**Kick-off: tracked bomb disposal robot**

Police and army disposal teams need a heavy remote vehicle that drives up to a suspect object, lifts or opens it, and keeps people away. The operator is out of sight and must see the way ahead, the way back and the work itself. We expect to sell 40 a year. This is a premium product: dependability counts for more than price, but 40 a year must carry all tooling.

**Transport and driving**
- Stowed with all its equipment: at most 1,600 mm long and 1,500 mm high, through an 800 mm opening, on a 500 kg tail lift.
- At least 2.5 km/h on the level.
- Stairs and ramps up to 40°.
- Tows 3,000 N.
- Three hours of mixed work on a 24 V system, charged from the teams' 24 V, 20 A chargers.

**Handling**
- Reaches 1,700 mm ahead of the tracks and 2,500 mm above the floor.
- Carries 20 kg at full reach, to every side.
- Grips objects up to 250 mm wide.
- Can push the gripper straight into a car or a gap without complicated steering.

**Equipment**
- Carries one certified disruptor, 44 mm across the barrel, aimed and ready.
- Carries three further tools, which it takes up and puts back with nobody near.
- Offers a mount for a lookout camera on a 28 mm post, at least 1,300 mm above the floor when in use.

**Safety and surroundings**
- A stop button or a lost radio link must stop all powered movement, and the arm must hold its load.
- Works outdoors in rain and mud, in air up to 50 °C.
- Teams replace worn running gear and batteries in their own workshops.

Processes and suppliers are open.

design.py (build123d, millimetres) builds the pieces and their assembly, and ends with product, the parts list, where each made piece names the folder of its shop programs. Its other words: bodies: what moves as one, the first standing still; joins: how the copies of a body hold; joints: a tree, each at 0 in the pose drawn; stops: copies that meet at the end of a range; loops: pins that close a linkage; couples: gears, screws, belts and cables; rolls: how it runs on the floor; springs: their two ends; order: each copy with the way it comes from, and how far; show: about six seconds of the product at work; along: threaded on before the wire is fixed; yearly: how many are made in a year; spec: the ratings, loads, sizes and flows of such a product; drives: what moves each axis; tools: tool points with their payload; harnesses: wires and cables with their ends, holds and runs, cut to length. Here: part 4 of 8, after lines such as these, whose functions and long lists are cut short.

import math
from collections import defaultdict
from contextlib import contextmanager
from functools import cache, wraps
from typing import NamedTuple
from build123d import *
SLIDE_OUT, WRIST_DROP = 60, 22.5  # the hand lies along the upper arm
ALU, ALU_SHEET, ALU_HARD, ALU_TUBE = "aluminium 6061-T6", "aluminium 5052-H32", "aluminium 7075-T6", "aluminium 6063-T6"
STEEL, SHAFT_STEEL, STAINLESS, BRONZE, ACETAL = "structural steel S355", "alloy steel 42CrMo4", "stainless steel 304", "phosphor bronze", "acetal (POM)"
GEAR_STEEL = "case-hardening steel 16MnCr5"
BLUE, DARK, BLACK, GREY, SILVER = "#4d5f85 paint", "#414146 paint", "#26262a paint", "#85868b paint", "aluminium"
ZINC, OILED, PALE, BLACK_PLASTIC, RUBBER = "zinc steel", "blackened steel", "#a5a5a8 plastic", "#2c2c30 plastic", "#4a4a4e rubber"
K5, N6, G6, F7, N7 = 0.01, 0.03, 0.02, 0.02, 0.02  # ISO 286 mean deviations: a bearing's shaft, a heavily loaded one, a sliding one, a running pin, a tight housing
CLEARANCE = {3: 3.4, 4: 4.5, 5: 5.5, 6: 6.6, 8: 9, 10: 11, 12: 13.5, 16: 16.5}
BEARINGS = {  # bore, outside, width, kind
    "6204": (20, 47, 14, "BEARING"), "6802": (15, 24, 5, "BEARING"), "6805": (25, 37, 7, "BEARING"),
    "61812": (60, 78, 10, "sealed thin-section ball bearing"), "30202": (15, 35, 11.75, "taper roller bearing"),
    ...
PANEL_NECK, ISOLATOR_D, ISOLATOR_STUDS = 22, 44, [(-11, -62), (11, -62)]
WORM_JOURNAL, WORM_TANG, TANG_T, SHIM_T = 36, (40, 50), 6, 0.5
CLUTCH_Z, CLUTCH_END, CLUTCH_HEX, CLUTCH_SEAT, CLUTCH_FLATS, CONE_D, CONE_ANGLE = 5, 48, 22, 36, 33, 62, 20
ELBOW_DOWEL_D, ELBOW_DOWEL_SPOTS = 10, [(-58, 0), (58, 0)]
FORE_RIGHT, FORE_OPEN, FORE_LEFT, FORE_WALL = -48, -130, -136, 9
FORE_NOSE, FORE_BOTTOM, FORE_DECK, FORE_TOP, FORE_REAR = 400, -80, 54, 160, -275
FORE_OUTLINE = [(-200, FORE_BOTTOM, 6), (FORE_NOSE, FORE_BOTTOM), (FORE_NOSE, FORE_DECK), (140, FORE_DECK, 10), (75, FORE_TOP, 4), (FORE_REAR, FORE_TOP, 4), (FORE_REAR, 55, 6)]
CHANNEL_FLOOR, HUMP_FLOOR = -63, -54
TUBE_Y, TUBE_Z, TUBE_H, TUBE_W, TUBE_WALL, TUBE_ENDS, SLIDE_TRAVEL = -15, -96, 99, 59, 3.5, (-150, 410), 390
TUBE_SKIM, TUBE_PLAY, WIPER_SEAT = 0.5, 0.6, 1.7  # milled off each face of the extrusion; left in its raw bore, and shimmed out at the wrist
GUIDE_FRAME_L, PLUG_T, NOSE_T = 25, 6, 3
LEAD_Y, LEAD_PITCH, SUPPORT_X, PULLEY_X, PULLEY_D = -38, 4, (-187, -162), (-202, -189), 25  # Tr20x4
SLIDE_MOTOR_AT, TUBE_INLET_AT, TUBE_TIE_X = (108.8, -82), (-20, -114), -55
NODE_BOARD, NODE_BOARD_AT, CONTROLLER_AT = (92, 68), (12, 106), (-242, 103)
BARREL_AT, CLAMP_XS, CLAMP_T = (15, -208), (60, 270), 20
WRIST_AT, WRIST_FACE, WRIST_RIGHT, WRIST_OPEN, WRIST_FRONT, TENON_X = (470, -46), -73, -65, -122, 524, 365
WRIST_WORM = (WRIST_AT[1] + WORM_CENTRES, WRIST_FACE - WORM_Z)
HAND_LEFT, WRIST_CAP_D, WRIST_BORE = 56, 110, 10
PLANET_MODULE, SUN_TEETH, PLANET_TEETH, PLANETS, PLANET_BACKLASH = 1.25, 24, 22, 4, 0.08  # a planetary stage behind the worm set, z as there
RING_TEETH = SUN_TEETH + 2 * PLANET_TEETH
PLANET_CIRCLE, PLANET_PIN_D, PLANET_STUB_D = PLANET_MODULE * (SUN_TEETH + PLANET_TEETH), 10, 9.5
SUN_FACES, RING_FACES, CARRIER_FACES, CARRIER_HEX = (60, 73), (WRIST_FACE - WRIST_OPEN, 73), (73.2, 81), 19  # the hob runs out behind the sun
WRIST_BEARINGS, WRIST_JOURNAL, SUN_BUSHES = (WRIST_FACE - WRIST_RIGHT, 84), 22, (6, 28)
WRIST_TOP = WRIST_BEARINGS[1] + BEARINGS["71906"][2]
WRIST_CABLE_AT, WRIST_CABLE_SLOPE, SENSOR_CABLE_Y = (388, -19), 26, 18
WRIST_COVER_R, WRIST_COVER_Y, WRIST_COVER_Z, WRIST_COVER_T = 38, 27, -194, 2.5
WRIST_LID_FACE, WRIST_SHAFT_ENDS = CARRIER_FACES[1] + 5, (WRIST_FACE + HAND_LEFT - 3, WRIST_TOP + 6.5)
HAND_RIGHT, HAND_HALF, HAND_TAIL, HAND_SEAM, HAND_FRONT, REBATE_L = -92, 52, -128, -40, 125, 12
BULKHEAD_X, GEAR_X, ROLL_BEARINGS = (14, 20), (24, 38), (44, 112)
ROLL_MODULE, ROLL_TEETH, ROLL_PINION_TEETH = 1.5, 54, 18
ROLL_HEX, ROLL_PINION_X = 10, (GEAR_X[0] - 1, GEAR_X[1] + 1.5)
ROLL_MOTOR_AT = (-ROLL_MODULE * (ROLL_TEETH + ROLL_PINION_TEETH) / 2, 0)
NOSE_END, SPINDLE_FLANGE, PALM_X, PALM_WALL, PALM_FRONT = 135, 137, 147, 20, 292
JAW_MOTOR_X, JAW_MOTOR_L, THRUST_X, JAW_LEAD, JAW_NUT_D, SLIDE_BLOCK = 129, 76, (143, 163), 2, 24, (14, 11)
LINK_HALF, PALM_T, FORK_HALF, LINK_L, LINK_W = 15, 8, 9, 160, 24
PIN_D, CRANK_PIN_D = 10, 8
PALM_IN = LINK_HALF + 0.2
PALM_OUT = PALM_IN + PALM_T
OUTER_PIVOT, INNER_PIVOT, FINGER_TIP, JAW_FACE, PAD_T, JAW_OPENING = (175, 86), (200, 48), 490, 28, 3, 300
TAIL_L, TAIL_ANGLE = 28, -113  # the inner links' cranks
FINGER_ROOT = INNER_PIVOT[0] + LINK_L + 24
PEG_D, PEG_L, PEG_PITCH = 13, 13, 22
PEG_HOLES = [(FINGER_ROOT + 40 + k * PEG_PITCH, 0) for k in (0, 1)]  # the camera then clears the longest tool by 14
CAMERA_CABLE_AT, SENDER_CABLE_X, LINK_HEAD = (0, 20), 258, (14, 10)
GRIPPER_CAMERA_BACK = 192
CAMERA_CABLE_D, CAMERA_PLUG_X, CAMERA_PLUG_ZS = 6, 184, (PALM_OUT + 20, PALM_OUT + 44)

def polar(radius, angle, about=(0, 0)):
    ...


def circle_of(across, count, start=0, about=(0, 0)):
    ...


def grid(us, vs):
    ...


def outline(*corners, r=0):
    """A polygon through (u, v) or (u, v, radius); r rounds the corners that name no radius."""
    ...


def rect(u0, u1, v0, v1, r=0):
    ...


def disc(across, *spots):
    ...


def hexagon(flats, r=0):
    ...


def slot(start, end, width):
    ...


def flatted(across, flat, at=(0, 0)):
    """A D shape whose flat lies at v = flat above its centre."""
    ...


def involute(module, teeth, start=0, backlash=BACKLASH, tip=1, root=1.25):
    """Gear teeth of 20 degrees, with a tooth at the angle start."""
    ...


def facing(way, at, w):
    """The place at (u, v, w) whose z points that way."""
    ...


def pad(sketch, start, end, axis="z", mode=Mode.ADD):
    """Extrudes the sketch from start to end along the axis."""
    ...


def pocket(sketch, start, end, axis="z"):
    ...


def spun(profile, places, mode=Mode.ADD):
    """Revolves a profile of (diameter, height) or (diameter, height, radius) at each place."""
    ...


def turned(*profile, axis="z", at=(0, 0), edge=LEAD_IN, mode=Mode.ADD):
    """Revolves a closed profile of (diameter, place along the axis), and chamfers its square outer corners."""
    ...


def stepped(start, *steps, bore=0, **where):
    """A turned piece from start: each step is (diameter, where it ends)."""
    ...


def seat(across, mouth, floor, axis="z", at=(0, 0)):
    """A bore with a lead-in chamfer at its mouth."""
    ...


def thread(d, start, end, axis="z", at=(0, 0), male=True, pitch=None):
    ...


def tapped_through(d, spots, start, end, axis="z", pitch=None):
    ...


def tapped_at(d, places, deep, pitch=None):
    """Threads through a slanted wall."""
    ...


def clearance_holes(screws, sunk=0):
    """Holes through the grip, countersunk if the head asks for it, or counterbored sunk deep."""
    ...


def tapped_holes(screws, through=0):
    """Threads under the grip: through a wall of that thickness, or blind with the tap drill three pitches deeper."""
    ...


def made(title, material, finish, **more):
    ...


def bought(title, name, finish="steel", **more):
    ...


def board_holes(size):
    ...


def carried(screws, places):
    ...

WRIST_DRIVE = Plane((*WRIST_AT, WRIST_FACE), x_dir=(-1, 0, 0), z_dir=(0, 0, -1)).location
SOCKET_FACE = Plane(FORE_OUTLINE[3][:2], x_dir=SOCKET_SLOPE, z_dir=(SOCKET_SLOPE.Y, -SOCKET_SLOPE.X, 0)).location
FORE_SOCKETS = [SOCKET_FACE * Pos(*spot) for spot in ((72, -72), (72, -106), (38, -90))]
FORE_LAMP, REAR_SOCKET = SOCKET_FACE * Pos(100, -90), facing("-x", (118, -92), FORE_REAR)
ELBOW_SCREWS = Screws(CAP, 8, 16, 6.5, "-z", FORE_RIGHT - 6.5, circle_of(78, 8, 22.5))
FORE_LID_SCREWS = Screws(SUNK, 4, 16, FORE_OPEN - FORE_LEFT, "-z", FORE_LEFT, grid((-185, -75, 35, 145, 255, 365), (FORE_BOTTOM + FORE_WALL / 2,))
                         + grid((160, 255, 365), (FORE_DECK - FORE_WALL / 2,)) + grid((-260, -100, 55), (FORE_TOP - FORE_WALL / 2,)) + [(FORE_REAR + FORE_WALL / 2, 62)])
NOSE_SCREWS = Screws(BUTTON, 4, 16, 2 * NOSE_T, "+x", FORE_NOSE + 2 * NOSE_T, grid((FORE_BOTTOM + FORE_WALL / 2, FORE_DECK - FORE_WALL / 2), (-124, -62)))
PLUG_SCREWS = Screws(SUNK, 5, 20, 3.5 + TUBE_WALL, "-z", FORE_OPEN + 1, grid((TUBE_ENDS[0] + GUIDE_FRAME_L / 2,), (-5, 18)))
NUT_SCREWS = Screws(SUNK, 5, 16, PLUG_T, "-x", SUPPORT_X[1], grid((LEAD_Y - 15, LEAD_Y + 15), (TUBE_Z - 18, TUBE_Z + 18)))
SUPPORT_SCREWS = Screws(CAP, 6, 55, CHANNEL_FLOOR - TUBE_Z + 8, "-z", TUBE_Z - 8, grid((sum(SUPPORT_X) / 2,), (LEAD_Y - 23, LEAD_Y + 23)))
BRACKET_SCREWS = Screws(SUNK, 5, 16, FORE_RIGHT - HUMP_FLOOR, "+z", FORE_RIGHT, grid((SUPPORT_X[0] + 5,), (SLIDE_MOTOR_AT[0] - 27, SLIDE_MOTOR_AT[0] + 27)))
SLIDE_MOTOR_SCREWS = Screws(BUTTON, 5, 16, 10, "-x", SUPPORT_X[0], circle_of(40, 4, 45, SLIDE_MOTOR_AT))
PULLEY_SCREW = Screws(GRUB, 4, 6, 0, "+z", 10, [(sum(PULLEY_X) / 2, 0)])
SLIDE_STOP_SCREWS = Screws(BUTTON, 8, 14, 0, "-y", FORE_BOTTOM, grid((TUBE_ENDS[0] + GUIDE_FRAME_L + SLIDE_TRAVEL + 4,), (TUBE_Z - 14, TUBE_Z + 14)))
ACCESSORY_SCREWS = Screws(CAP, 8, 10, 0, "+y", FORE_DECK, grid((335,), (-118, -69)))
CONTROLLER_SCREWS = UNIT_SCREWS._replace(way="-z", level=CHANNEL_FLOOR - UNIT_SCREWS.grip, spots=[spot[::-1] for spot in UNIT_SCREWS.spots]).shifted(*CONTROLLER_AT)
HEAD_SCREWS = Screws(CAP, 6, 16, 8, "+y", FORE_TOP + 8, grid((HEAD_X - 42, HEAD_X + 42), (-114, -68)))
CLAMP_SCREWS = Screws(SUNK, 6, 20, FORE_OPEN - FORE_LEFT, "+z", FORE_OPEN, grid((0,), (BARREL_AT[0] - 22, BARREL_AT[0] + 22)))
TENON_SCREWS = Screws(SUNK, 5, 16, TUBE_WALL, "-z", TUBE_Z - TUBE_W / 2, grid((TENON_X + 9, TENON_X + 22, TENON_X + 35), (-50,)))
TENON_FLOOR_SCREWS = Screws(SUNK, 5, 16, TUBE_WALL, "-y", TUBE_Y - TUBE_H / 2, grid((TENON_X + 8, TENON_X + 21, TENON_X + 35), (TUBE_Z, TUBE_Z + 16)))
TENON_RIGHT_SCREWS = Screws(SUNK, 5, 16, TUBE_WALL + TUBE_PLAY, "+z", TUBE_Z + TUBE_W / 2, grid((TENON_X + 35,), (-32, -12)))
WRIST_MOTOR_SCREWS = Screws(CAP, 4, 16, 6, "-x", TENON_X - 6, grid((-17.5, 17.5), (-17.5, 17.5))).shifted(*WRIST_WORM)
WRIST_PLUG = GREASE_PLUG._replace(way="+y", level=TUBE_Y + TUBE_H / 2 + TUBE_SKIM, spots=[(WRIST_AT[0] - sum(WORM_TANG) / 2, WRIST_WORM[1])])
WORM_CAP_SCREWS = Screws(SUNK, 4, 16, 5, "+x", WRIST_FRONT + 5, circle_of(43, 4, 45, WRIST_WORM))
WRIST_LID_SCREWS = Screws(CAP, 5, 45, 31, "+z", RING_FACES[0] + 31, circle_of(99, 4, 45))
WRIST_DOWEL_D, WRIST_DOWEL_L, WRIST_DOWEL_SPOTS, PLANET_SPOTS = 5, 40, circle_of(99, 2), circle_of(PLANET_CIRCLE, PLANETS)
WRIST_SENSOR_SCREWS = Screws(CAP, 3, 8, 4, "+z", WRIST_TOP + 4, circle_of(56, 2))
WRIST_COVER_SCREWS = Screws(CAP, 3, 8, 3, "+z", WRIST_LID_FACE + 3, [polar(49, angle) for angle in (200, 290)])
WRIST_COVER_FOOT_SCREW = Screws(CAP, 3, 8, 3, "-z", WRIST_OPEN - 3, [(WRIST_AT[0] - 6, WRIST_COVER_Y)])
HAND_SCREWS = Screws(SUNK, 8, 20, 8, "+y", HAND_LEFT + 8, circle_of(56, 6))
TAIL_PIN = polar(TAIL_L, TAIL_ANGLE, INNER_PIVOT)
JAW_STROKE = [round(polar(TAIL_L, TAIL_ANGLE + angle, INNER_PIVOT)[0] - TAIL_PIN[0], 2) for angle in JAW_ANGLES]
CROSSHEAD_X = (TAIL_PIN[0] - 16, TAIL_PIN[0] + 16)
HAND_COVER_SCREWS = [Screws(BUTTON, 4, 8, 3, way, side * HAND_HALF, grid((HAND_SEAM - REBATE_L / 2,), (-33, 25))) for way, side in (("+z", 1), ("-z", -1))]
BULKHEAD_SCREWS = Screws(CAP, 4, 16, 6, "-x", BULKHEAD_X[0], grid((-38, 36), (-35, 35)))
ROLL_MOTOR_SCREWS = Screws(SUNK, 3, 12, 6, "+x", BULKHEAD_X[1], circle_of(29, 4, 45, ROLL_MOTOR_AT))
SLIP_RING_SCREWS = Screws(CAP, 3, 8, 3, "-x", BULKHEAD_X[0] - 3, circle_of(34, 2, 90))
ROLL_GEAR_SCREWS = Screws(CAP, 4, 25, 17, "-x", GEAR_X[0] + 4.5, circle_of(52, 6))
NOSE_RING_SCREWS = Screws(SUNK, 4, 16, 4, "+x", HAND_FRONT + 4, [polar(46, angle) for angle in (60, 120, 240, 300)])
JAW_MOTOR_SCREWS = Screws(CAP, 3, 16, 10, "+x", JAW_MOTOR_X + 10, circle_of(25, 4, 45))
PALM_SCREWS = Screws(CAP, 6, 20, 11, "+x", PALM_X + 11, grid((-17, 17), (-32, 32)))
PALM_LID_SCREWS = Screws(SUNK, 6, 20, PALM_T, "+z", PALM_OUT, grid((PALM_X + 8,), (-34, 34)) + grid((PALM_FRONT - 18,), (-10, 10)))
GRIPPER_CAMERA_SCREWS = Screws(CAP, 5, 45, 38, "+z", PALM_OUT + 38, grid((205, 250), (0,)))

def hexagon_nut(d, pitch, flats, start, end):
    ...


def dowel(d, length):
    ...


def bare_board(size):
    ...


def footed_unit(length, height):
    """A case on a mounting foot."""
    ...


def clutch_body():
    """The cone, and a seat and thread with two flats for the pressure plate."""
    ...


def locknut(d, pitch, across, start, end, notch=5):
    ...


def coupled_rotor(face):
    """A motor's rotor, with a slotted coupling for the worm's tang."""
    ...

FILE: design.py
@bought("Arm socket", "sealed angled bulkhead socket, 6 poles of 16 A, 4 of 5 A and a coaxial one, M22 neck", BLACK_PLASTIC, grams=40)
def make_arm_socket():
    with BuildPart() as socket:
        stepped(-14, (PANEL_NECK, 1))
        pad(rect(-13, 13, -20, 13, r=3), 0, 19)
        thread(PANEL_NECK, 0, -14, pitch=1.5)
    return socket.part


# ---------------------------------------------------------------- Forearm and slide

def tube_section(grow=0, r=0):
    return rect(TUBE_Y - TUBE_H / 2 - grow, TUBE_Y + TUBE_H / 2 + grow, TUBE_Z - TUBE_W / 2 - grow, TUBE_Z + TUBE_W / 2 + grow, r)


def tube_insert(r=0):
    """What goes into the tube lies against its floor and its left wall."""
    return rect(TUBE_Y - TUBE_H / 2 + TUBE_WALL, TUBE_Y + TUBE_H / 2 - TUBE_WALL - TUBE_PLAY, TUBE_Z - TUBE_W / 2 + TUBE_WALL, TUBE_Z + TUBE_W / 2 - TUBE_WALL - TUBE_PLAY, r)


def channel_section(play):
    return rect(FORE_BOTTOM + FORE_WALL + play, FORE_DECK - FORE_WALL - play, FORE_OPEN + play, CHANNEL_FLOOR - play, r=2)

@made("Forearm housing", ALU, DARK)
def make_forearm_housing():
    low, high, top, rear, step = FORE_BOTTOM + FORE_WALL, FORE_DECK - FORE_WALL, FORE_TOP - FORE_WALL, FORE_REAR + FORE_WALL, 255
    slope = [(SOCKET_FACE * Pos(along, 0, -FORE_WALL)).position for along in (0, 100)]
    front = lambda y: (slope[0].X + (y - slope[0].Y) * (slope[1].X - slope[0].X) / (slope[1].Y - slope[0].Y), y)
    with BuildPart() as housing:
        pad(outline(*FORE_OUTLINE), FORE_OPEN, FORE_RIGHT)
        pocket(outline((-195, low), (FORE_NOSE, low, 0), (FORE_NOSE, high, 0), (*front(high), 0), front(top), (rear, top), (rear, 57), r=10), FORE_OPEN, CHANNEL_FLOOR)
        pocket(outline((-220, FORE_DECK), (70, FORE_DECK), (70, top), (-220, top), r=10), CHANNEL_FLOOR, HUMP_FLOOR)
        pad(outline((TUBE_ENDS[0] - 5, high), (140, high), (140, FORE_DECK), (118, 85), front(85), (*front(FORE_DECK), 10), (TUBE_ENDS[0] - 5, FORE_DECK)), -104, CHANNEL_FLOOR)  # guide rib
        pocket(rect(step, FORE_NOSE, FORE_BOTTOM, FORE_DECK), FORE_RIGHT, FORE_RIGHT - 9)
        pocket(disc(52), FORE_RIGHT, FORE_RIGHT - 3)
        pocket(rect(-18, 18, -18, 18, r=12), FORE_RIGHT, CHANNEL_FLOOR)
        pocket(slot((0, 0), (0, 63), 15), FORE_RIGHT, CHANNEL_FLOOR)  # cable way
        clearance_holes(ELBOW_SCREWS, ELBOW_SCREWS.level - CHANNEL_FLOOR)
        pocket(disc(ELBOW_DOWEL_D, *ELBOW_DOWEL_SPOTS), FORE_RIGHT, CHANNEL_FLOOR)
        clearance_holes(BRACKET_SCREWS)
        for screws in (FORE_LID_SCREWS, NOSE_SCREWS, CONTROLLER_SCREWS):
            tapped_holes(screws)
        tapped_holes(SUPPORT_SCREWS, FORE_RIGHT - CHANNEL_FLOOR)
        for screws in (SLIDE_STOP_SCREWS, ACCESSORY_SCREWS, HEAD_SCREWS):
            tapped_holes(screws, FORE_WALL)
        tapped_at(16, [*FORE_SOCKETS, REAR_SOCKET], FORE_WALL, 1.5)
        tapped_at(8, [FORE_LAMP], FORE_WALL)
        pocket(disc(8, *grid((290, 370), (TUBE_Z,))), FORE_DECK, FORE_DECK - 5, "y")  # they locate an accessory
        tapped_through(3, [(NODE_BOARD_AT[0] + u, NODE_BOARD_AT[1] + v) for u, v in board_holes(NODE_BOARD)], HUMP_FLOOR, FORE_RIGHT)
    return housing.part


@made("Forearm lid", ALU, DARK)
def make_forearm_lid():
    with BuildPart() as lid:
        pad(outline(*FORE_OUTLINE), FORE_LEFT, FORE_OPEN)
        clearance_holes(FORE_LID_SCREWS)
        for x in CLAMP_XS:
            clearance_holes(CLAMP_SCREWS.shifted(x))
    return lid.part


@made("Sliding tube", ALU_TUBE, SILVER)
def make_sliding_tube():
    top = TUBE_Y + TUBE_H / 2
    with BuildPart() as tube:
        pad(tube_section(), *TUBE_ENDS, "x")
        pocket(tube_section(-TUBE_WALL), *TUBE_ENDS, "x")
        pocket(disc(14, TUBE_INLET_AT), top, top - TUBE_WALL, "y")  # cable inlet
        pocket(disc(4, *circle_of(11, 2, 90, (TUBE_TIE_X, TUBE_INLET_AT[1]))), top, top - TUBE_WALL, "y")  # for a cable tie
        for screws in (PLUG_SCREWS, TENON_SCREWS, TENON_FLOOR_SCREWS, TENON_RIGHT_SCREWS):
            clearance_holes(screws)
    return tube.part


@made("Rear guide", ACETAL, PALE)
def make_rear_guide():
    ends = (TUBE_ENDS[0], TUBE_ENDS[0] + GUIDE_FRAME_L, "x")
    with BuildPart() as guide:
        pad(channel_section(0.15), *ends)
        pocket(tube_section(0.05), *ends)
        pocket(disc(7, *grid((TUBE_Y - TUBE_H / 2 + 2, TUBE_Y + TUBE_H / 2 - 2), (TUBE_Z - TUBE_W / 2 + 2, TUBE_Z + TUBE_W / 2 - 2))), *ends)
        pocket(rect(TUBE_Y + TUBE_H / 2 - 2, FORE_DECK, FORE_OPEN, -104), *ends)  # the cable loop passes here
        clearance_holes(PLUG_SCREWS, 1)
    return guide.part


def nose_section():
    return rect(FORE_BOTTOM, FORE_DECK, FORE_LEFT, FORE_RIGHT - 9, r=3)


@made("Front guide", ACETAL, BLACK_PLASTIC)
def make_front_guide():
    ends = (FORE_NOSE - GUIDE_FRAME_L, FORE_NOSE + NOSE_T, "x")
    with BuildPart() as guide:
        pad(channel_section(0.05), *ends)
        pad(nose_section(), FORE_NOSE, *ends[1:])
        pocket(tube_section(0.15), *ends)
        pocket(disc(7, *grid((TUBE_Y - TUBE_H / 2 + 2, TUBE_Y + TUBE_H / 2 - 2), (TUBE_Z - TUBE_W / 2 + 2, TUBE_Z + TUBE_W / 2 - 2))), *ends)
        pocket(tube_section(4, r=5), ends[1], ends[1] - WIPER_SEAT, "x")
        clearance_holes(NOSE_SCREWS)
    return guide.part


@made("Wiper", "rubber NBR", RUBBER)
def make_wiper():
    ends = (FORE_NOSE + NOSE_T - WIPER_SEAT, FORE_NOSE + NOSE_T - WIPER_SEAT + 2, "x")
    with BuildPart() as wiper:
        pad(tube_section(3.6, r=5), *ends)
        pocket(tube_section(-0.2), *ends)
    return wiper.part


@made("Wiper plate", ALU_SHEET, GREY)
def make_wiper_plate():
    ends = (FORE_NOSE + NOSE_T, NOSE_SCREWS.level, "x")
    with BuildPart() as plate:
        pad(nose_section(), *ends)
        pocket(tube_section(0.6), *ends)
        clearance_holes(NOSE_SCREWS)
    return plate.part


@made("Tube plug", ALU, SILVER)
def make_tube_plug():
    start, end = TUBE_ENDS[0] - PLUG_T, TUBE_ENDS[0] + GUIDE_FRAME_L
    with BuildPart() as plug:
        pad(rect(TUBE_Y - TUBE_H / 2 - 5, TUBE_Y + TUBE_H / 2, TUBE_Z - TUBE_W / 2, TUBE_Z + TUBE_W / 2, r=2), start, TUBE_ENDS[0], "x")  # backs the guide at the stop
        pad(tube_insert(r=2), TUBE_ENDS[0], end, "x")
        seat(32, start, end, "x", (LEAD_Y, TUBE_Z))
        tapped_holes(NUT_SCREWS)
        tapped_holes(PLUG_SCREWS)
    return plug.part


LEAD_SCREW = "lead screw Tr20x4 x 490, with a 12 mm journal, with flanged bronze nut"
SCREW_SUPPORT = "fixed bearing block, bore 12, centre height 33, with angular-contact pair and locknut"
SLIDE_MOTOR = "servo gear motor 24 V 200 W, 5:1, 52 across, with spring brake, encoder and CAN amplifier"


@bought("Lead screw", LEAD_SCREW, grams=930)
def make_lead_screw():
    with BuildPart() as screw:
        stepped(SUPPORT_X[0], (12, SUPPORT_X[1]), (19.9, 290), axis="x")
        pad(flatted(10, 4), PULLEY_X[0], SUPPORT_X[0], "x")
    return screw.part


@bought("Lead nut", LEAD_SCREW, "bronze", grams=230)
def make_lead_nut():
    with BuildPart() as nut:
        pad(rect(-22, 22, -26, 26, r=4), SUPPORT_X[1], SUPPORT_X[1] + PLUG_T, "x")
        pad(disc(31.96), SUPPORT_X[1], SUPPORT_X[1] + 40, "x")
        pocket(disc(20), SUPPORT_X[1], SUPPORT_X[1] + 40, "x")
        clearance_holes(NUT_SCREWS.shifted(-LEAD_Y, -TUBE_Z))
    return nut.part


@bought("Screw support", SCREW_SUPPORT, OILED, grams=330)
def make_screw_support():
    with BuildPart() as block:
        pad(rect(-30, 30, -8, CHANNEL_FLOOR - TUBE_Z), *SUPPORT_X, "x")
        pad(rect(-17, 17, -18, 0), *SUPPORT_X, "x")
        stepped(SUPPORT_X[0], (18.1, SUPPORT_X[0] + 4), (26.1, SUPPORT_X[1] - 4), (20.5, SUPPORT_X[1]), axis="x", edge=0, mode=Mode.SUBTRACT)
        clearance_holes(SUPPORT_SCREWS.shifted(0, -LEAD_Y, -TUBE_Z))
    return block.part


@bought("Screw support sleeve", SCREW_SUPPORT, grams=60)
def make_screw_support_sleeve():
    with BuildPart() as sleeve:
        stepped(SUPPORT_X[0], (18, SUPPORT_X[0] + 4.03), (26, SUPPORT_X[1] - 4.03), (18, SUPPORT_X[1]), bore=12, axis="x")
    return sleeve.part


@bought("Belt pulley", "toothed pulley AT5, 16 teeth, bore 10 with flat", SILVER, material=ALU)
def make_belt_pulley():
    with BuildPart() as pulley:
        stepped(PULLEY_X[0], (30, PULLEY_X[0] + 1), (PULLEY_D, PULLEY_X[1] - 1), (30, PULLEY_X[1]), axis="x", edge=0)
        pocket(flatted(10.03, 4.02), *PULLEY_X, "x")
        tapped_through(4, PULLEY_SCREW.spots, PULLEY_D / 2, 4)
    return pulley.part


@bought("Slide belt", "toothed belt 10 AT5, 375 long", RUBBER, material="TPU")
def make_slide_belt():
    ends, sides = ((LEAD_Y, TUBE_Z), SLIDE_MOTOR_AT), (PULLEY_X[0] + 1.5, PULLEY_X[1] - 1.5, "x")
    with BuildPart() as belt:
        pad(slot(*ends, PULLEY_D + 3), *sides)
        pocket(slot(*ends, PULLEY_D), *sides)
    return belt.part


@made("Slide motor bracket", ALU, SILVER)
def make_slide_motor_bracket():
    (y, z), faces = SLIDE_MOTOR_AT, (SUPPORT_X[0], SUPPORT_X[0] + 10, "x")
    with BuildPart() as bracket:
        pad(outline((y - 34, HUMP_FLOOR), (y - 34, z), (y - 20, z - 24), (y + 20, z - 24), (y + 34, z), (y + 34, HUMP_FLOOR), r=2), *faces)
        for (u, v), wide in ((SLIDE_MOTOR_AT, 24.4), *((spot, CLEARANCE[5]) for spot in SLIDE_MOTOR_SCREWS.spots)):
            pocket(slot((u - 1, v), (u + 1, v), wide), *faces)  # the motor is shifted to tension the belt
        tapped_holes(BRACKET_SCREWS)
    return bracket.part


def round_motor(face, across, length, pilot, shaft, at=(0, 0)):
    """A round gear motor along x, from its face over length (negative: toward -x), with room for its output."""
    way = math.copysign(1, length)
    stepped(face - 2 * way, (pilot, face), (across, face + length), axis="x", at=at)
    stepped(face - 2 * way, (shaft + 0.1, face + 16 * way), (20.1, face + 36 * way), axis="x", at=at, edge=0, mode=Mode.SUBTRACT)


def motor_output(face, way, shaft, start, at=(0, 0)):
    stepped(start, (shaft, face + 16.05 * way), (20, face + 35.95 * way), axis="x", at=at, edge=0)


@bought("Slide motor", SLIDE_MOTOR, BLACK, grams=1150)
def make_slide_motor():
    with BuildPart() as motor:
        round_motor(SUPPORT_X[0] + 10, 52, 115, 24, 10, SLIDE_MOTOR_AT)
        tapped_holes(SLIDE_MOTOR_SCREWS)
    return motor.part


@bought("Slide motor shaft", SLIDE_MOTOR, grams=70)
def make_slide_motor_shaft():
    with BuildPart() as shaft:
        motor_output(SUPPORT_X[0] + 10, 1, 10, PULLEY_X[0])
        pocket(rect(-6, 6, 4, 6), *PULLEY_X, "x")
    return shaft.part


@made("Forearm board", "FR4", "green plastic")
def make_forearm_board():
    return bare_board(NODE_BOARD)


@bought("Tool controller", "certified tool controller 24 V 2 W, CAN, with one keyed and isolated output, outside only", BLACK_PLASTIC, grams=90)
def make_tool_controller():
    return footed_unit(36, 18)


@bought("Accessory socket", "sealed circular socket with cap, M16 x 1.5", SILVER, grams=30)
def make_accessory_socket():
    with BuildPart() as socket:
        stepped(-FORE_WALL - 2, (16, 0), (17, 8), (21, 18))
        pad(rect(-12, 12, -12, 12, r=3), 0, 3)
        thread(16, 0, -FORE_WALL, pitch=1.5)
    return socket.part


@bought("Ready lamp", "panel lamp, green LED 24 V, M8", "#2f9a55 plastic", grams=4)
def make_ready_lamp():
    with BuildPart() as lamp:
        stepped(-FORE_WALL - 2, (8, 0), (14, 3), (9, 6))
        thread(8, 0, -FORE_WALL)
    return lamp.part


@bought("Angled plug", "angled accessory plug in its socket, M16 x 1.5", SILVER, grams=110)
def make_angled_plug():
    with BuildPart() as plug:
        stepped(-FORE_WALL - 2, (16, 0), (28, 4), (22, 24))
        turned((0, 16), (26, 16, 6), (26, -40), (20, -48), (16, -82), (0, -82), axis="x", at=(0, 28))
        thread(16, 0, -FORE_WALL, pitch=1.5)
    return plug.part


# ---------------------------------------------------------------- Wrist

WRIST_MOTOR = "servo gear motor 24 V 150 W, 10:1, 42 across, with spring brake, encoder, CAN amplifier, coupling and a loop-through hood of 10 poles"


@made("Wrist housing", ALU_HARD, DARK)
def make_wrist_housing():
    (x, y), top, radius = WRIST_AT, WRIST_PLUG.level, WRIST_FRONT - WRIST_AT[0]
    with BuildPart() as housing:
        pad(outline((TUBE_ENDS[1], top, 0), (TUBE_ENDS[1], y - radius, 30), (WRIST_FRONT, y - radius, radius), (WRIST_FRONT, top, 3)), WRIST_OPEN, WRIST_RIGHT)
        pad(tube_insert(), TENON_X, TUBE_ENDS[1], "x")  # tenon in the tube
        seat(88, WRIST_OPEN, WRIST_FACE - CLUTCH_Z + 1, at=WRIST_AT)
        seat(47 - N7, WRIST_RIGHT, WRIST_RIGHT - BEARINGS["71906"][2], at=WRIST_AT)
        pocket(disc(WRIST_DOWEL_D - N7, *((x + u, y + v) for u, v in WRIST_DOWEL_SPOTS)), WRIST_OPEN, WRIST_OPEN + 9)
        tapped_holes(WRIST_LID_SCREWS._replace(way="-z", level=WRIST_FACE - WRIST_LID_SCREWS.level).shifted(x, y))
        pocket(disc(41, WRIST_AT), WRIST_OPEN, WRIST_RIGHT)
        seat(35, WRIST_FRONT, x - WORM_JOURNAL, "x", WRIST_WORM)
        pocket(disc(25, WRIST_WORM), TENON_X, x, "x")
        pocket(slot(*circle_of(80, 2, WRIST_CABLE_SLOPE, WRIST_CABLE_AT), 11), WRIST_OPEN, WRIST_OPEN + 11)  # cable way
        pocket(slot((TENON_X - 8, SENSOR_CABLE_Y), (TUBE_ENDS[1] + 12, SENSOR_CABLE_Y), 8), WRIST_OPEN, WRIST_OPEN + 8)  # for the sensor's lead
        tapped_holes(WRIST_PLUG, 15)
        for screws in (TENON_SCREWS, TENON_FLOOR_SCREWS, TENON_RIGHT_SCREWS, WRIST_MOTOR_SCREWS, WORM_CAP_SCREWS, WRIST_COVER_FOOT_SCREW):
            tapped_holes(screws)
    return housing.part


@made("Tenon top shim", STAINLESS, "stainless steel")
def make_tenon_top_shim():  # picked to fill the tube's bore, so that the tenon bears on roof and floor
    half = TUBE_W / 2 - TUBE_WALL - TUBE_PLAY
    roof = TUBE_Y + TUBE_H / 2 - TUBE_WALL
    with BuildPart() as shim:
        pad(rect(TENON_X, TUBE_ENDS[1], TUBE_Z - half, TUBE_Z + half, r=2), roof - TUBE_PLAY, roof, "y")
    return shim.part


@made("Tenon side shim", STAINLESS, "stainless steel")
def make_tenon_side_shim():  # picked likewise
    half = TUBE_H / 2 - TUBE_WALL - TUBE_PLAY
    wall = TENON_RIGHT_SCREWS.below(TUBE_WALL)
    with BuildPart() as shim:
        pad(rect(TENON_X, TUBE_ENDS[1], TUBE_Y - half, TUBE_Y + half, r=2), wall - TUBE_PLAY, wall)
        clearance_holes(TENON_RIGHT_SCREWS)
    return shim.part


@made("Sun hub", GEAR_STEEL, "steel")
def make_sun_hub():  # the wrist's clutch hub: it runs on the shaft and ends in the sun gear
    with BuildPart() as hub:
        clutch_body()
        pad(disc(26.5), CLUTCH_END, SUN_FACES[0])
        pad(involute(PLANET_MODULE, SUN_TEETH, backlash=PLANET_BACKLASH), *SUN_FACES)
        pocket(disc(WRIST_JOURNAL + 0.3), CLUTCH_Z, SUN_FACES[1])
        seat(WRIST_JOURNAL + 3, CLUTCH_Z, SUN_BUSHES[1] + 15)
    return hub.part


def plain_bush(bore, outside, length):
    with BuildPart() as bush:
        stepped(0, (outside + 0.04, length), bore=bore, edge=0.3)
    return bush.part


@bought("Sun bush", "steel-backed PTFE bush 22 x 25 x 15", "bronze", material="phosphor bronze")
def make_sun_bush():
    return plain_bush(WRIST_JOURNAL + 0.02, WRIST_JOURNAL + 3, 15)


@bought("Planet bush", "steel-backed PTFE bush 10 x 12 x 12", "bronze", material="phosphor bronze")
def make_planet_bush():
    return plain_bush(PLANET_PIN_D + 0.02, PLANET_PIN_D + 2, 12)  # ISO 3547: 9.99 to 10.06 once pressed in


@made("Planet", GEAR_STEEL, "steel")
def make_planet():  # 1420 N on each mesh when the clutch slips
    with BuildPart() as planet:
        pad(involute(PLANET_MODULE, PLANET_TEETH, 180 / PLANET_TEETH, backlash=PLANET_BACKLASH), *SUN_FACES)
        seat(PLANET_PIN_D + 2, *SUN_FACES[::-1])
    return planet.part


@made("Planet pin", SHAFT_STEEL, "steel")
def make_planet_pin():
    with BuildPart() as pin:
        stepped(SUN_FACES[0] - 1.8, (15, SUN_FACES[0] - 0.2), (PLANET_PIN_D - F7, CARRIER_FACES[0]), (PLANET_STUB_D + K5, CARRIER_FACES[1]))
    return pin.part


@made("Planet carrier", SHAFT_STEEL, "steel")
def make_planet_carrier():
    with BuildPart() as carrier:
        stepped(CARRIER_FACES[0], (PLANET_CIRCLE + 20, CARRIER_FACES[1]), (30 - G6, WRIST_TOP - 0.1))
        pocket(disc(PLANET_STUB_D - N7, *PLANET_SPOTS), *CARRIER_FACES)
        pocket(hexagon(CARRIER_HEX), CARRIER_FACES[0], WRIST_TOP)
    return carrier.part


def ring_gaps():
    return involute(PLANET_MODULE, RING_TEETH, WRIST_DROP + 180 / RING_TEETH, backlash=-PLANET_BACKLASH, tip=1.25, root=0.85)


@made("Ring gear", SHAFT_STEEL, OILED)
def make_ring_gear():
    with BuildPart() as ring:
        stepped(RING_FACES[0], (WRIST_CAP_D, RING_FACES[1]))
        seat(89, RING_FACES[0], SUN_FACES[0] - 1)
        pocket(ring_gaps(), *RING_FACES)
        pocket(disc(WRIST_DOWEL_D, *WRIST_DOWEL_SPOTS), *RING_FACES)
        clearance_holes(WRIST_LID_SCREWS)
    return ring.part


@bought("Wrist dowel", f"ISO2338 {WRIST_DOWEL_D}x{WRIST_DOWEL_L}")
def make_wrist_dowel():
    return dowel(WRIST_DOWEL_D, WRIST_DOWEL_L)


@made("Wrist lid", ALU, DARK)
def make_wrist_lid():
    foot, room, race, bore = RING_FACES[1], CARRIER_FACES[1] + 1, WRIST_BEARINGS[1], 47 - N7
    with BuildPart() as lid:
        turned((88, foot), (WRIST_CAP_D, foot), (WRIST_CAP_D, WRIST_LID_FACE), (66, WRIST_LID_FACE), (66, WRIST_TOP), (bore, WRIST_TOP), (bore, race), (41, race), (41, room), (88, room))
        pocket(disc(WRIST_DOWEL_D, *WRIST_DOWEL_SPOTS), foot, foot + 8)
        clearance_holes(WRIST_LID_SCREWS, 6)
        tapped_holes(WRIST_SENSOR_SCREWS)
        tapped_holes(WRIST_COVER_SCREWS)
    return lid.part


@made("Worm cap", ALU, DARK)
def make_worm_cap():
    start = WRIST_AT[0] + WORM_JOURNAL + SHIM_T
    with BuildPart() as cap:
        turned((28, start), (34.95, start), (34.95, WRIST_FRONT), (54, WRIST_FRONT), (54, WORM_CAP_SCREWS.level), (0, WORM_CAP_SCREWS.level),
               (0, start + 3), (28, start + 3), axis="x", at=WRIST_WORM)
        clearance_holes(WORM_CAP_SCREWS)
    return cap.part


@made("Wrist shaft", SHAFT_STEEL, OILED)
def make_wrist_shaft():  # z as in the worm set
    face, neck, (start, end) = WRIST_FACE + HAND_LEFT, WRIST_TOP - 2.5, WRIST_SHAFT_ENDS
    with BuildPart() as shaft:
        stepped(start, (29.97, face), (76, face + 8), (35, WRIST_BEARINGS[0]), (30 + K5, CLUTCH_Z - 0.1), (WRIST_JOURNAL - 0.03, CARRIER_FACES[0]), edge=0.3)
        pad(hexagon(CARRIER_HEX - 0.05, r=1), CARRIER_FACES[0] - 1, neck)
        stepped(neck - 1, (15.6, neck + 2), (17, end))
        thread(17, neck + 2, end, pitch=1)
        for mouth in WRIST_SHAFT_ENDS:
            seat(WRIST_BORE, mouth, 0)
        clearance_holes(HAND_SCREWS._replace(way="+z", level=face + 8))
    return shaft.part


@bought("Wrist nut", "self-locking slotted nut KM3, M17 x 1, with washer and sensor magnet ring", OILED, material="steel C45")
def make_wrist_nut():
    with BuildPart() as nut:
        add(locknut(17, 1, 28, WRIST_TOP + 1, WRIST_TOP + 6))
        stepped(WRIST_TOP, (35, WRIST_TOP + 1), bore=17)
    return nut.part


@bought("Wrist sensor", "hollow absolute magnetic angle sensor, 5 V, sealed", BLACK_PLASTIC, grams=35)
def make_wrist_sensor():
    with BuildPart() as sensor:
        turned((38, WRIST_TOP), (66, WRIST_TOP), (66, WRIST_TOP + 9), (16, WRIST_TOP + 9), (16, WRIST_TOP + 7), (38, WRIST_TOP + 7))
        clearance_holes(WRIST_SENSOR_SCREWS, 5)
    return sensor.part


@made("Wrist bore bush", ACETAL, BLACK_PLASTIC)
def make_wrist_bore_bush():  # one in each mouth of the shaft keeps the wires off the steel
    with BuildPart() as bush:
        turned((8.4, -8), (WRIST_BORE + 0.08, -8), (WRIST_BORE + 0.08, 0), (15, 0), (15, 3.5), (8.4, 3.5, 2.5), edge=0.2)
    return bush.part


def wrist_cover_body(inset):
    """From the housing's cable ways over the sensor; its upper edge falls away under the disruptor's muzzle."""
    (x, y), radius, lean = WRIST_AT, WRIST_COVER_R - inset, math.tan(math.pi / 8)
    back, top, crown = TUBE_ENDS[1] + inset, WRIST_COVER_Y - inset, WRIST_COVER_Z + inset
    flank = radius * (1 + lean)
    with BuildPart() as body:
        pad(outline((back, top, 10 - inset), (x + y + flank - top, top, 12 - inset), (x + radius, y + radius * lean, radius), (x + radius, y - radius, radius),
                    (x - radius * lean, y - radius, radius), (back, x + y - flank - back, 12 - inset)), WRIST_OPEN, crown)
        fillet(body.edges().group_by(Axis.Z)[0], 8 - inset)
        brow = -17 - inset * lean
        pocket(outline((brow, crown), (brow + 19, crown + 19), (top, crown + 19), (top, crown)), back, x + radius, "x")
    return body.part


@made("Wrist cable cover", "PA12", DARK)
def make_wrist_cable_cover():  # bedded in sealant, it shuts in the hand's wires and closes the shaft's bore
    face, foot = WRIST_FACE - WRIST_LID_FACE, WRIST_COVER_FOOT_SCREW
    ears = carried(WRIST_COVER_SCREWS, [WRIST_DRIVE])._replace(way="-z", level=WRIST_FACE - WRIST_COVER_SCREWS.level)
    outside, room = wrist_cover_body(0), wrist_cover_body(WRIST_COVER_T)
    with BuildPart() as cover:
        add(outside)
        for spot in ears.spots:
            pad(slot(WRIST_AT, spot, 10), face, ears.level)
        pad(slot(polar(14, 225, foot.spots[0]), foot.spots[0], 10), WRIST_OPEN, foot.level)
        add(room, mode=Mode.SUBTRACT)
        pocket(disc(WRIST_CAP_D + 0.5, WRIST_AT), WRIST_OPEN, face)
        clearance_holes(ears)
        clearance_holes(foot)
    return cover.part


@bought("Wrist motor", WRIST_MOTOR, BLACK, grams=750)
def make_wrist_motor():
    face = WRIST_AT[0] - TENON_X
    with BuildPart() as motor:
        pad(rect(-21.5, 21.5, -21.5, 21.5, r=3), face, face + 6)
        stepped(face - 3, (24.9, face + 1), (41, face + 160))
        stepped(face - 3, (14.1, face + 10), (30.1, face + 60), edge=0, mode=Mode.SUBTRACT)
        clearance_holes(WRIST_MOTOR_SCREWS.shifted(-WRIST_WORM[0], -WRIST_WORM[1])._replace(way="+z", level=face + 6))
    return motor.part


@bought("Wrist motor rotor", WRIST_MOTOR, grams=330)
def make_wrist_motor_rotor():
    return coupled_rotor(WRIST_AT[0] - TENON_X)


# ---------------------------------------------------------------- Hand

def hand_section(inset=0):
    left, right, half = HAND_LEFT - inset, HAND_RIGHT + inset, HAND_HALF - inset
    corner = max(14 - inset, 10)
    return outline((left, -half, corner), (left, half, corner), (right, half, half - 1), (right, -half, half - 1))


def hand_room(play=0):
    left, right, half = HAND_LEFT - 12 - play, HAND_RIGHT + 8 + play, HAND_HALF - 8 - play
    return outline((left, -half, 10), (left, half, 10), (right, half, half - 1), (right, -half, half - 1))


@made("Hand body", ALU, GREY)
def make_hand_body():
    back, taper = HAND_SEAM - REBATE_L, 55
    with BuildPart() as body:
        pad(hand_section(), HAND_SEAM, HAND_FRONT, "x")
        pad(hand_section(3), back, HAND_SEAM, "x")
        pocket(outline((taper, HAND_RIGHT), (HAND_FRONT, HAND_RIGHT), (HAND_FRONT, -HAND_HALF)), -HAND_HALF, HAND_HALF)
        pocket(hand_room(), back, BULKHEAD_X[1], "x")
        pocket(disc(87), BULKHEAD_X[1], GEAR_X[1] + 2, "x")
        pocket(disc(36, ROLL_MOTOR_AT), BULKHEAD_X[1], GEAR_X[1] + 2, "x")
        seat(78, HAND_FRONT, ROLL_BEARINGS[0], "x")
        pocket(disc(73), GEAR_X[1], ROLL_BEARINGS[0], "x")
        seat(30, HAND_LEFT, HAND_LEFT - 12, "y")
        tapped_holes(HAND_SCREWS, 14)
        tapped_holes(BULKHEAD_SCREWS)
        tapped_holes(NOSE_RING_SCREWS)
        for screws in HAND_COVER_SCREWS:
            tapped_holes(screws, 5)
    return body.part


@made("Hand cover", "PA12", GREY)
def make_hand_cover():
    rows = [(HAND_SEAM - REBATE_L, 0), (HAND_TAIL + 30, 2), (HAND_TAIL + 12, 5), (HAND_TAIL + 4, 10), (HAND_TAIL, 18)]  # x, how far the section has drawn in
    across = lambda x, inset: hand_section(inset).moved(Plane.YZ.offset(x).location)
    with BuildPart() as cover:
        loft([across(*row) for row in rows], ruled=True)
        pad(hand_section(), rows[0][0], HAND_SEAM, "x")
        extrude(rect(HAND_TAIL + 14, rows[0][0], -38, 42, r=10).moved(Pos(0, 0, HAND_HALF - 5)), amount=9, taper=35)  # the raised back
        loft([across(x + 3 * (k > 0), inset + 2.8) for k, (x, inset) in enumerate(rows)], ruled=True, mode=Mode.SUBTRACT)
        pocket(hand_section(2.8), rows[0][0], HAND_SEAM, "x")
        for screws in HAND_COVER_SCREWS:
            clearance_holes(screws)
    return cover.part


@made("Hand bulkhead", ALU, SILVER)
def make_hand_bulkhead():
    with BuildPart() as plate:
        pad(hand_room(0.2), *BULKHEAD_X, "x")
        pocket(disc(22.4), *BULKHEAD_X, "x")
        pocket(disc(18.4, ROLL_MOTOR_AT), *BULKHEAD_X, "x")
        pocket(rect(HAND_LEFT - 14, HAND_LEFT, -30, 30), *BULKHEAD_X, "x")
        clearance_holes(BULKHEAD_SCREWS)
        clearance_holes(ROLL_MOTOR_SCREWS)
        tapped_holes(SLIP_RING_SCREWS, 6)
    return plate.part


@made("Nose ring", ALU, GREY)
def make_nose_ring():
    race, face = ROLL_BEARINGS[1] + 10, NOSE_RING_SCREWS.level
    with BuildPart() as ring:
        turned((72, race), (77.96, race), (77.96, HAND_FRONT), (103, HAND_FRONT), (103, face), (82, face), (76, NOSE_END), (66, NOSE_END), (66, HAND_FRONT),
               (72, HAND_FRONT), axis="x")
        clearance_holes(NOSE_RING_SCREWS)
    return ring.part


@made("Roll spindle", ALU_HARD, SILVER)
def make_roll_spindle():
    back, race = ROLL_GEAR_SCREWS.below(ROLL_GEAR_SCREWS.grip), ROLL_BEARINGS[1] + 10
    with BuildPart() as spindle:
        turned((45.5, back), (60, back), (60, race), (65, race), (65, SPINDLE_FLANGE), (86, SPINDLE_FLANGE), (86, PALM_X), (32, PALM_X), (32, THRUST_X[0]),
               (0, THRUST_X[0]), (0, JAW_MOTOR_X), (45.5, JAW_MOTOR_X), axis="x")
        pocket(disc(17), JAW_MOTOR_X, THRUST_X[0], "x")
        pocket(disc(CAMERA_CABLE_D, CAMERA_CABLE_AT), JAW_MOTOR_X - 2, PALM_X, "x")
        clearance_holes(JAW_MOTOR_SCREWS, THRUST_X[0] - JAW_MOTOR_SCREWS.level)
        tapped_holes(ROLL_GEAR_SCREWS)
        tapped_holes(PALM_SCREWS, PALM_X - SPINDLE_FLANGE)
    return spindle.part


@made("Roll spacer", ALU, SILVER)
def make_roll_spacer():
    with BuildPart() as spacer:
        stepped(ROLL_BEARINGS[0] + 10, (77.8, ROLL_BEARINGS[1]), bore=71, axis="x")
    return spacer.part


@made("Roll gear", SHAFT_STEEL, "steel")
def make_roll_gear():
    with BuildPart() as gear:
        pad(involute(ROLL_MODULE, ROLL_TEETH), *GEAR_X, "x")
        stepped(GEAR_X[1] - 1, (65, ROLL_BEARINGS[0]), (59.96, ROLL_GEAR_SCREWS.below(ROLL_GEAR_SCREWS.grip)), axis="x")
        pocket(disc(12), GEAR_X[0], GEAR_X[1], "x")
        seat(40, ROLL_GEAR_SCREWS.below(ROLL_GEAR_SCREWS.grip), GEAR_X[0] + 7, "x")
        clearance_holes(ROLL_GEAR_SCREWS, 4.5)
    return gear.part


@made("Roll pinion", SHAFT_STEEL, "steel")
def make_roll_pinion():
    with BuildPart() as pinion:
        pad(involute(ROLL_MODULE, ROLL_PINION_TEETH, 180 / ROLL_PINION_TEETH), *ROLL_PINION_X, "x")
        pocket(hexagon(ROLL_HEX), *ROLL_PINION_X, "x")
    return pinion.part


ROLL_MOTOR = "servo gear motor 24 V 90 W, 100:1, 36 across, with brake, absolute encoder, CAN amplifier and a loop-through hood of 8 poles"
JAW_MOTOR = "servo gear motor 24 V 60 W, 66:1, 36 across, hexagon socket 6, with brake, encoder, CAN amplifier and a loop-through hood with a 0.5 A fused tap"
JAW_SCREW = "planetary roller screw 10 x 2, 18 kN static, with an 8 mm journal, and its nut, M24 x 1.5 outside"
SLIP_RING = "capsule slip ring 22, 2 ways 10 A, 4 ways 2 A and a coaxial way of 75 ohms"


@bought("Roll motor", ROLL_MOTOR, BLACK, grams=480)
def make_roll_motor():
    with BuildPart() as motor:
        round_motor(BULKHEAD_X[0], 36, -100, 17.96, 12, ROLL_MOTOR_AT)
        tapped_holes(ROLL_MOTOR_SCREWS)
    return motor.part


@bought("Roll motor shaft", ROLL_MOTOR, grams=80)
def make_roll_motor_shaft():
    with BuildPart() as shaft:
        motor_output(BULKHEAD_X[0], -1, 12, GEAR_X[0] - 1)
        pad(hexagon(ROLL_HEX - 0.04, r=1), GEAR_X[0] - 1, GEAR_X[1], "x")
    return shaft.part


@bought("Slip ring", SLIP_RING, BLACK_PLASTIC, grams=25)
def make_slip_ring():
    with BuildPart() as stator:
        stepped(BULKHEAD_X[0] - 22, (22, BULKHEAD_X[0] - 3), (42, BULKHEAD_X[0]), (22, BULKHEAD_X[1]), axis="x")
        stepped(0, (16.1, 15), (12.1, BULKHEAD_X[1]), axis="x", edge=0, mode=Mode.SUBTRACT)
        clearance_holes(SLIP_RING_SCREWS)
    return stator.part


@bought("Slip ring rotor", SLIP_RING, BLACK_PLASTIC, grams=10)
def make_slip_ring_rotor():
    with BuildPart() as rotor:
        stepped(0.05, (16, 14.95), (11.9, GEAR_X[0] + 7), axis="x")
    return rotor.part


@bought("Jaw motor", JAW_MOTOR, BLACK, grams=340)
def make_jaw_motor():
    with BuildPart() as motor:
        round_motor(JAW_MOTOR_X, 36, -JAW_MOTOR_L, 16.96, 12)
        tapped_holes(JAW_MOTOR_SCREWS)
    return motor.part


@bought("Jaw motor output", JAW_MOTOR, grams=55)
def make_jaw_motor_output():
    with BuildPart() as sleeve:
        motor_output(JAW_MOTOR_X, -1, 12, JAW_MOTOR_X + 2)
        pocket(hexagon(6.04), JAW_MOTOR_X + 2, JAW_MOTOR_X - 11, "x")
    return sleeve.part

@bought("Jaw spindle", JAW_SCREW, grams=60)
def make_jaw_spindle():
    start, end = THRUST_X[0] - 9, CROSSHEAD_X[1] + JAW_STROKE[1] - 1
    with BuildPart() as spindle:
        stepped(start, (8, THRUST_X[1]), (13, THRUST_X[1] + 2.5), (9.95, end), axis="x")
        pad(hexagon(6), JAW_MOTOR_X - 10, start, "x")
        thread(8, start, THRUST_X[0], "x", pitch=0.75)
    return spindle.part


@bought("Jaw nut", JAW_SCREW, grams=85)
def make_jaw_nut():
    with BuildPart() as nut:
        stepped(CROSSHEAD_X[0] - 2, (JAW_NUT_D + 2, CROSSHEAD_X[0]), (JAW_NUT_D, CROSSHEAD_X[1] - 3), bore=10, axis="x")
        thread(JAW_NUT_D, CROSSHEAD_X[0], CROSSHEAD_X[1] - 3, "x", pitch=1.5)
    return nut.part


@bought("Spindle locknut", "precision locknut M8 x 0.75", OILED, material="steel C45")
def make_spindle_locknut():
    return hexagon_nut(8, 0.75, 13, 0, 8)


# ---------------------------------------------------------------- Gripper

PIVOTS = [(x, side * y) for x, y in (OUTER_PIVOT, INNER_PIVOT) for side in (-1, 1)]


def palm_outline():
    side = [(PALM_X, 42, 0), (OUTER_PIVOT[0] - 10, OUTER_PIVOT[1] + 24, 14), (PALM_FRONT - 30, 40, 12), (PALM_FRONT, 33, 4)]
    return outline(*side, *((x, -y, r) for x, y, r in side[::-1]))


@made("Palm", ALU_HARD, GREY)
def make_palm():
    wall = PALM_X + PALM_WALL
    with BuildPart() as palm:
        pad(palm_outline(), -PALM_OUT, -PALM_IN)
        pad(rect(PALM_X, wall, -42, 42), -PALM_IN, PALM_IN)
        pad(rect(PALM_X, wall, -24, 24), 0, 26)
        pad(rect(PALM_X, PALM_SCREWS.level, -24, 24), -38, 38)
        pad(rect(CROSSHEAD_X[1] + JAW_STROKE[1], PALM_FRONT, -18, 18, r=3), -PALM_IN, PALM_IN)
        seat(32, PALM_X, THRUST_X[1], "x")  # the screw's thrust goes into the palm here
        pocket(disc(JAW_NUT_D + 3), PALM_X, wall, "x")
        pocket(disc(CAMERA_CABLE_D, CAMERA_CABLE_AT), PALM_X, wall, "x")
        pocket(disc(LINK_HEAD[0]), PALM_FRONT, PALM_FRONT - LINK_HEAD[1] - 2, "x")
        pocket(slot((SENDER_CABLE_X, 0), (PALM_FRONT - LINK_HEAD[1] - 2, 0), 7), PALM_IN, -4)  # for the sender's lead
        pocket(disc(PIN_D, *PIVOTS), -PALM_OUT, -PALM_IN)
        clearance_holes(PALM_SCREWS)
        tapped_holes(PALM_LID_SCREWS)
    return palm.part


def link_head():
    """One end of the infrared link by which the gripper commands the tool that it holds; each powered tool has its own battery."""
    with BuildPart() as head:
        stepped(0, (LINK_HEAD[0] - 0.1, LINK_HEAD[1]))
    return head.part


@bought("Tool sender", "coded infrared sender 14 x 10, 5 V, potted", BLACK_PLASTIC, grams=4)
def make_tool_sender():
    return link_head()


@bought("Tool receiver", "coded infrared receiver 14 x 10, 5 V, potted", BLACK_PLASTIC, grams=4)
def make_tool_receiver():
    return link_head()


@made("Palm lid", ALU_HARD, GREY)
def make_palm_lid():
    with BuildPart() as lid:
        pad(palm_outline(), PALM_IN, PALM_OUT)
        pocket(rect(PALM_X, PALM_X + PALM_WALL + 0.3, -24.3, 24.3), PALM_IN, PALM_OUT)
        pocket(slot((PALM_X, 0), (PALM_X + 36, 0), 10), PALM_IN, PALM_OUT)  # cable way
        pocket(disc(7, (SENDER_CABLE_X, 0)), PALM_IN, PALM_OUT)
        pocket(disc(PIN_D, *PIVOTS), PALM_IN, PALM_OUT)
        clearance_holes(PALM_LID_SCREWS)
        tapped_holes(GRIPPER_CAMERA_SCREWS, PALM_T)
    return lid.part


def link_bar():
    pad(slot((0, 0), (LINK_L, 0), LINK_W), -LINK_HALF, LINK_HALF)
    pocket(rect(LINK_L - 44, LINK_L + LINK_W, -FORK_HALF - 0.2, FORK_HALF + 0.2, r=6), -LINK_W, LINK_W, "y")


@made("Outer link", ALU_HARD, GREY)
def make_outer_link():
    with BuildPart() as link:
        link_bar()
        pocket(disc(PIN_D, (0, 0), (LINK_L, 0)), -LINK_HALF, LINK_HALF)
    return link.part


@made("Inner link", ALU_HARD, GREY)
def make_inner_link():
    tail = polar(TAIL_L, TAIL_ANGLE)
    with BuildPart() as link:
        link_bar()
        pad(outline((0, 0), polar(LINK_W / 2, TAIL_ANGLE - 82), polar(8, TAIL_ANGLE - 82, tail), polar(8, TAIL_ANGLE + 60, tail), (22, -LINK_W / 2, 12), (40, -LINK_W / 2)),
            -LINK_HALF, LINK_HALF)
        pad(disc(16, tail), -LINK_HALF, LINK_HALF)
        pocket(rect(-40, 32, -FORK_HALF - 0.2, FORK_HALF + 0.2, r=6), -2 * LINK_W, LINK_W, "y")
        pocket(disc(PIN_D, (0, 0), (LINK_L, 0)), -LINK_HALF, LINK_HALF)
        pocket(disc(CRANK_PIN_D - N7, tail), -LINK_HALF, LINK_HALF)
    return link.part


@made("Finger", ALU_HARD, GREY)
def make_finger():
    (outer, high), (inner, low) = ((x + LINK_L, y) for x, y in (OUTER_PIVOT, INNER_PIVOT))
    face, root = JAW_FACE + PAD_T, FINGER_ROOT
    with BuildPart() as finger:
        pad(outline((inner - 4, face + 2, 8), (root, face), (FINGER_TIP, face), (FINGER_TIP, face + 11, 3), (root + 60, face + 16, 12), (root + 50, face + 24, 4),
                    (root + 4, face + 26, 12), (outer + 2, high + 18, 10), (outer - 16, high + 4, 10)), -20, 20)
        for side in (-1, 1):
            pocket(rect(outer - 30, root, 0, high + 30), side * FORK_HALF, side * 20)
        pocket(disc(PIN_D, (outer, high), (inner, low)), -20, 20)
        spun([(0, 0), (PEG_D + 5, 0), (PEG_D + 0.5, -2.25), (PEG_D + 0.5, -11.5), (0, -11.5)], [facing("-y", spot, face) for spot in PEG_HOLES], Mode.SUBTRACT)
    return finger.part


@made("Finger pad", "rubber NBR", RUBBER)
def make_finger_pad():
    with BuildPart() as grip:
        pad(rect(FINGER_ROOT + 2, FINGER_TIP, -20, 20, r=2), JAW_FACE, JAW_FACE + PAD_T, "y")
        pocket(slot(*PEG_HOLES, PEG_D + 7), JAW_FACE, JAW_FACE + PAD_T, "y")
    return grip.part


@made("Crosshead", SHAFT_STEEL, OILED)
def make_crosshead():
    half = SLIDE_BLOCK[0] / 2 + 0.04
    with BuildPart() as yoke:
        pad(rect(*CROSSHEAD_X, -30, 30, r=3), -FORK_HALF, FORK_HALF)
        pad(rect(*CROSSHEAD_X, -11.5, 11.5), -LINK_HALF, LINK_HALF)
        for side in (-1, 1):
            pocket(rect(TAIL_PIN[0] - half, TAIL_PIN[0] + half, side * 14.2, side * 40, r=3.1), -FORK_HALF, FORK_HALF)
        tapped_through(JAW_NUT_D, [(0, 0)], *CROSSHEAD_X, "x", pitch=1.5)
    return yoke.part


@made("Slide block", BRONZE, "bronze")
def make_slide_block():  # at the rated grip 31 MPa on its pin and 35 on its flank
    long, wide = SLIDE_BLOCK
    with BuildPart() as block:
        pad(rect(-long / 2, long / 2, -wide / 2, wide / 2, r=2.5), -FORK_HALF, FORK_HALF)
        pocket(disc(CRANK_PIN_D + 0.05), -FORK_HALF, FORK_HALF)
    return block.part


def headed_pin(half):
    with BuildPart() as pin:
        stepped(-half - 4, (PIN_D - 0.04, -half - 1.4), (8, -half - 0.1), (PIN_D - 0.04, half), (16, half + 2.5))
    return pin.part


@made("Palm pin", SHAFT_STEEL, ZINC)
def make_palm_pin():
    return headed_pin(PALM_OUT)


@made("Finger pin", SHAFT_STEEL, ZINC)
def make_finger_pin():
    return headed_pin(LINK_HALF)


@bought("Pin clip", "DIN6799 8", OILED)
def make_pin_clip():
    with BuildPart() as clip:
        stepped(0, (16, 1), bore=8, edge=0)
        pocket(outline((0, -3.3), (3, -3.3), (8, -3.6), (8, 3.6), (3, 3.3), (0, 3.3)), 0, 1)
    return clip.part


@bought("Crank pin", "hardened dowel pin DIN 6325, 8 m6 x 30", material="bearing steel 100Cr6")
def make_crank_pin():
    return dowel(CRANK_PIN_D + K5, 2 * LINK_HALF)


@bought("Gripper camera", "gripper camera with two lamps and a separately fed CAN driver for the tool sender, 24 V 10 W, with an M8 socket of 8 poles, IP67", DARK, grams=520)
def make_gripper_camera():
    back, front, z = GRIPPER_CAMERA_BACK, 272, PALM_OUT + 28
    with BuildPart() as camera:
        pad(rect(back, front - 8, -20, 20), PALM_OUT, z)
        pad(slot((-39, z), (39, z), 48), back, front, "x")
        pad(outline((-30, z + 24), (30, z + 24), (25, z + 27), (-25, z + 27)), back, front, "x")
        pad(disc(4, *grid((215, 240), (-15, 15))), z + 27, z + 28)  # screw heads
        for y, across in ((-39, 42), (0, 26), (39, 42)):
            turned((0, front), (across, front), (across, front + 8), (across - 6, front + 8), (across - 6, front + 5), (0, front + 5), axis="x", at=(y, z))
        tapped_through(8, [(0, CAMERA_PLUG_ZS[1])], back, back + 7.5, "x", 1)  # IEC 61076-2-104
        clearance_holes(GRIPPER_CAMERA_SCREWS, 18)
    return camera.part


@bought("Camera plug", "angled M8 plug for field wiring, 8 poles, IP67", BLACK_PLASTIC, grams=8)
def make_camera_plug():  # its threaded ring turns on it
    (outlet, socket), back = CAMERA_PLUG_ZS, GRIPPER_CAMERA_BACK
    with BuildPart() as plug:
        stepped(CAMERA_PLUG_X - 6, (11, back), (8, back + 5), axis="x", at=(0, socket))
        stepped(outlet, (7, outlet + 8), (9, socket), at=(CAMERA_PLUG_X, 0))
        thread(8, back, back + 5, "x", (0, socket), pitch=1)
    return plug.part


# ---------------------------------------------------------------- Overview head

HEAD_MOTOR = "flat worm gear motor 24 V 10 W, 600:1, hollow shaft 15, with 360 degree magnetic angle sensor"
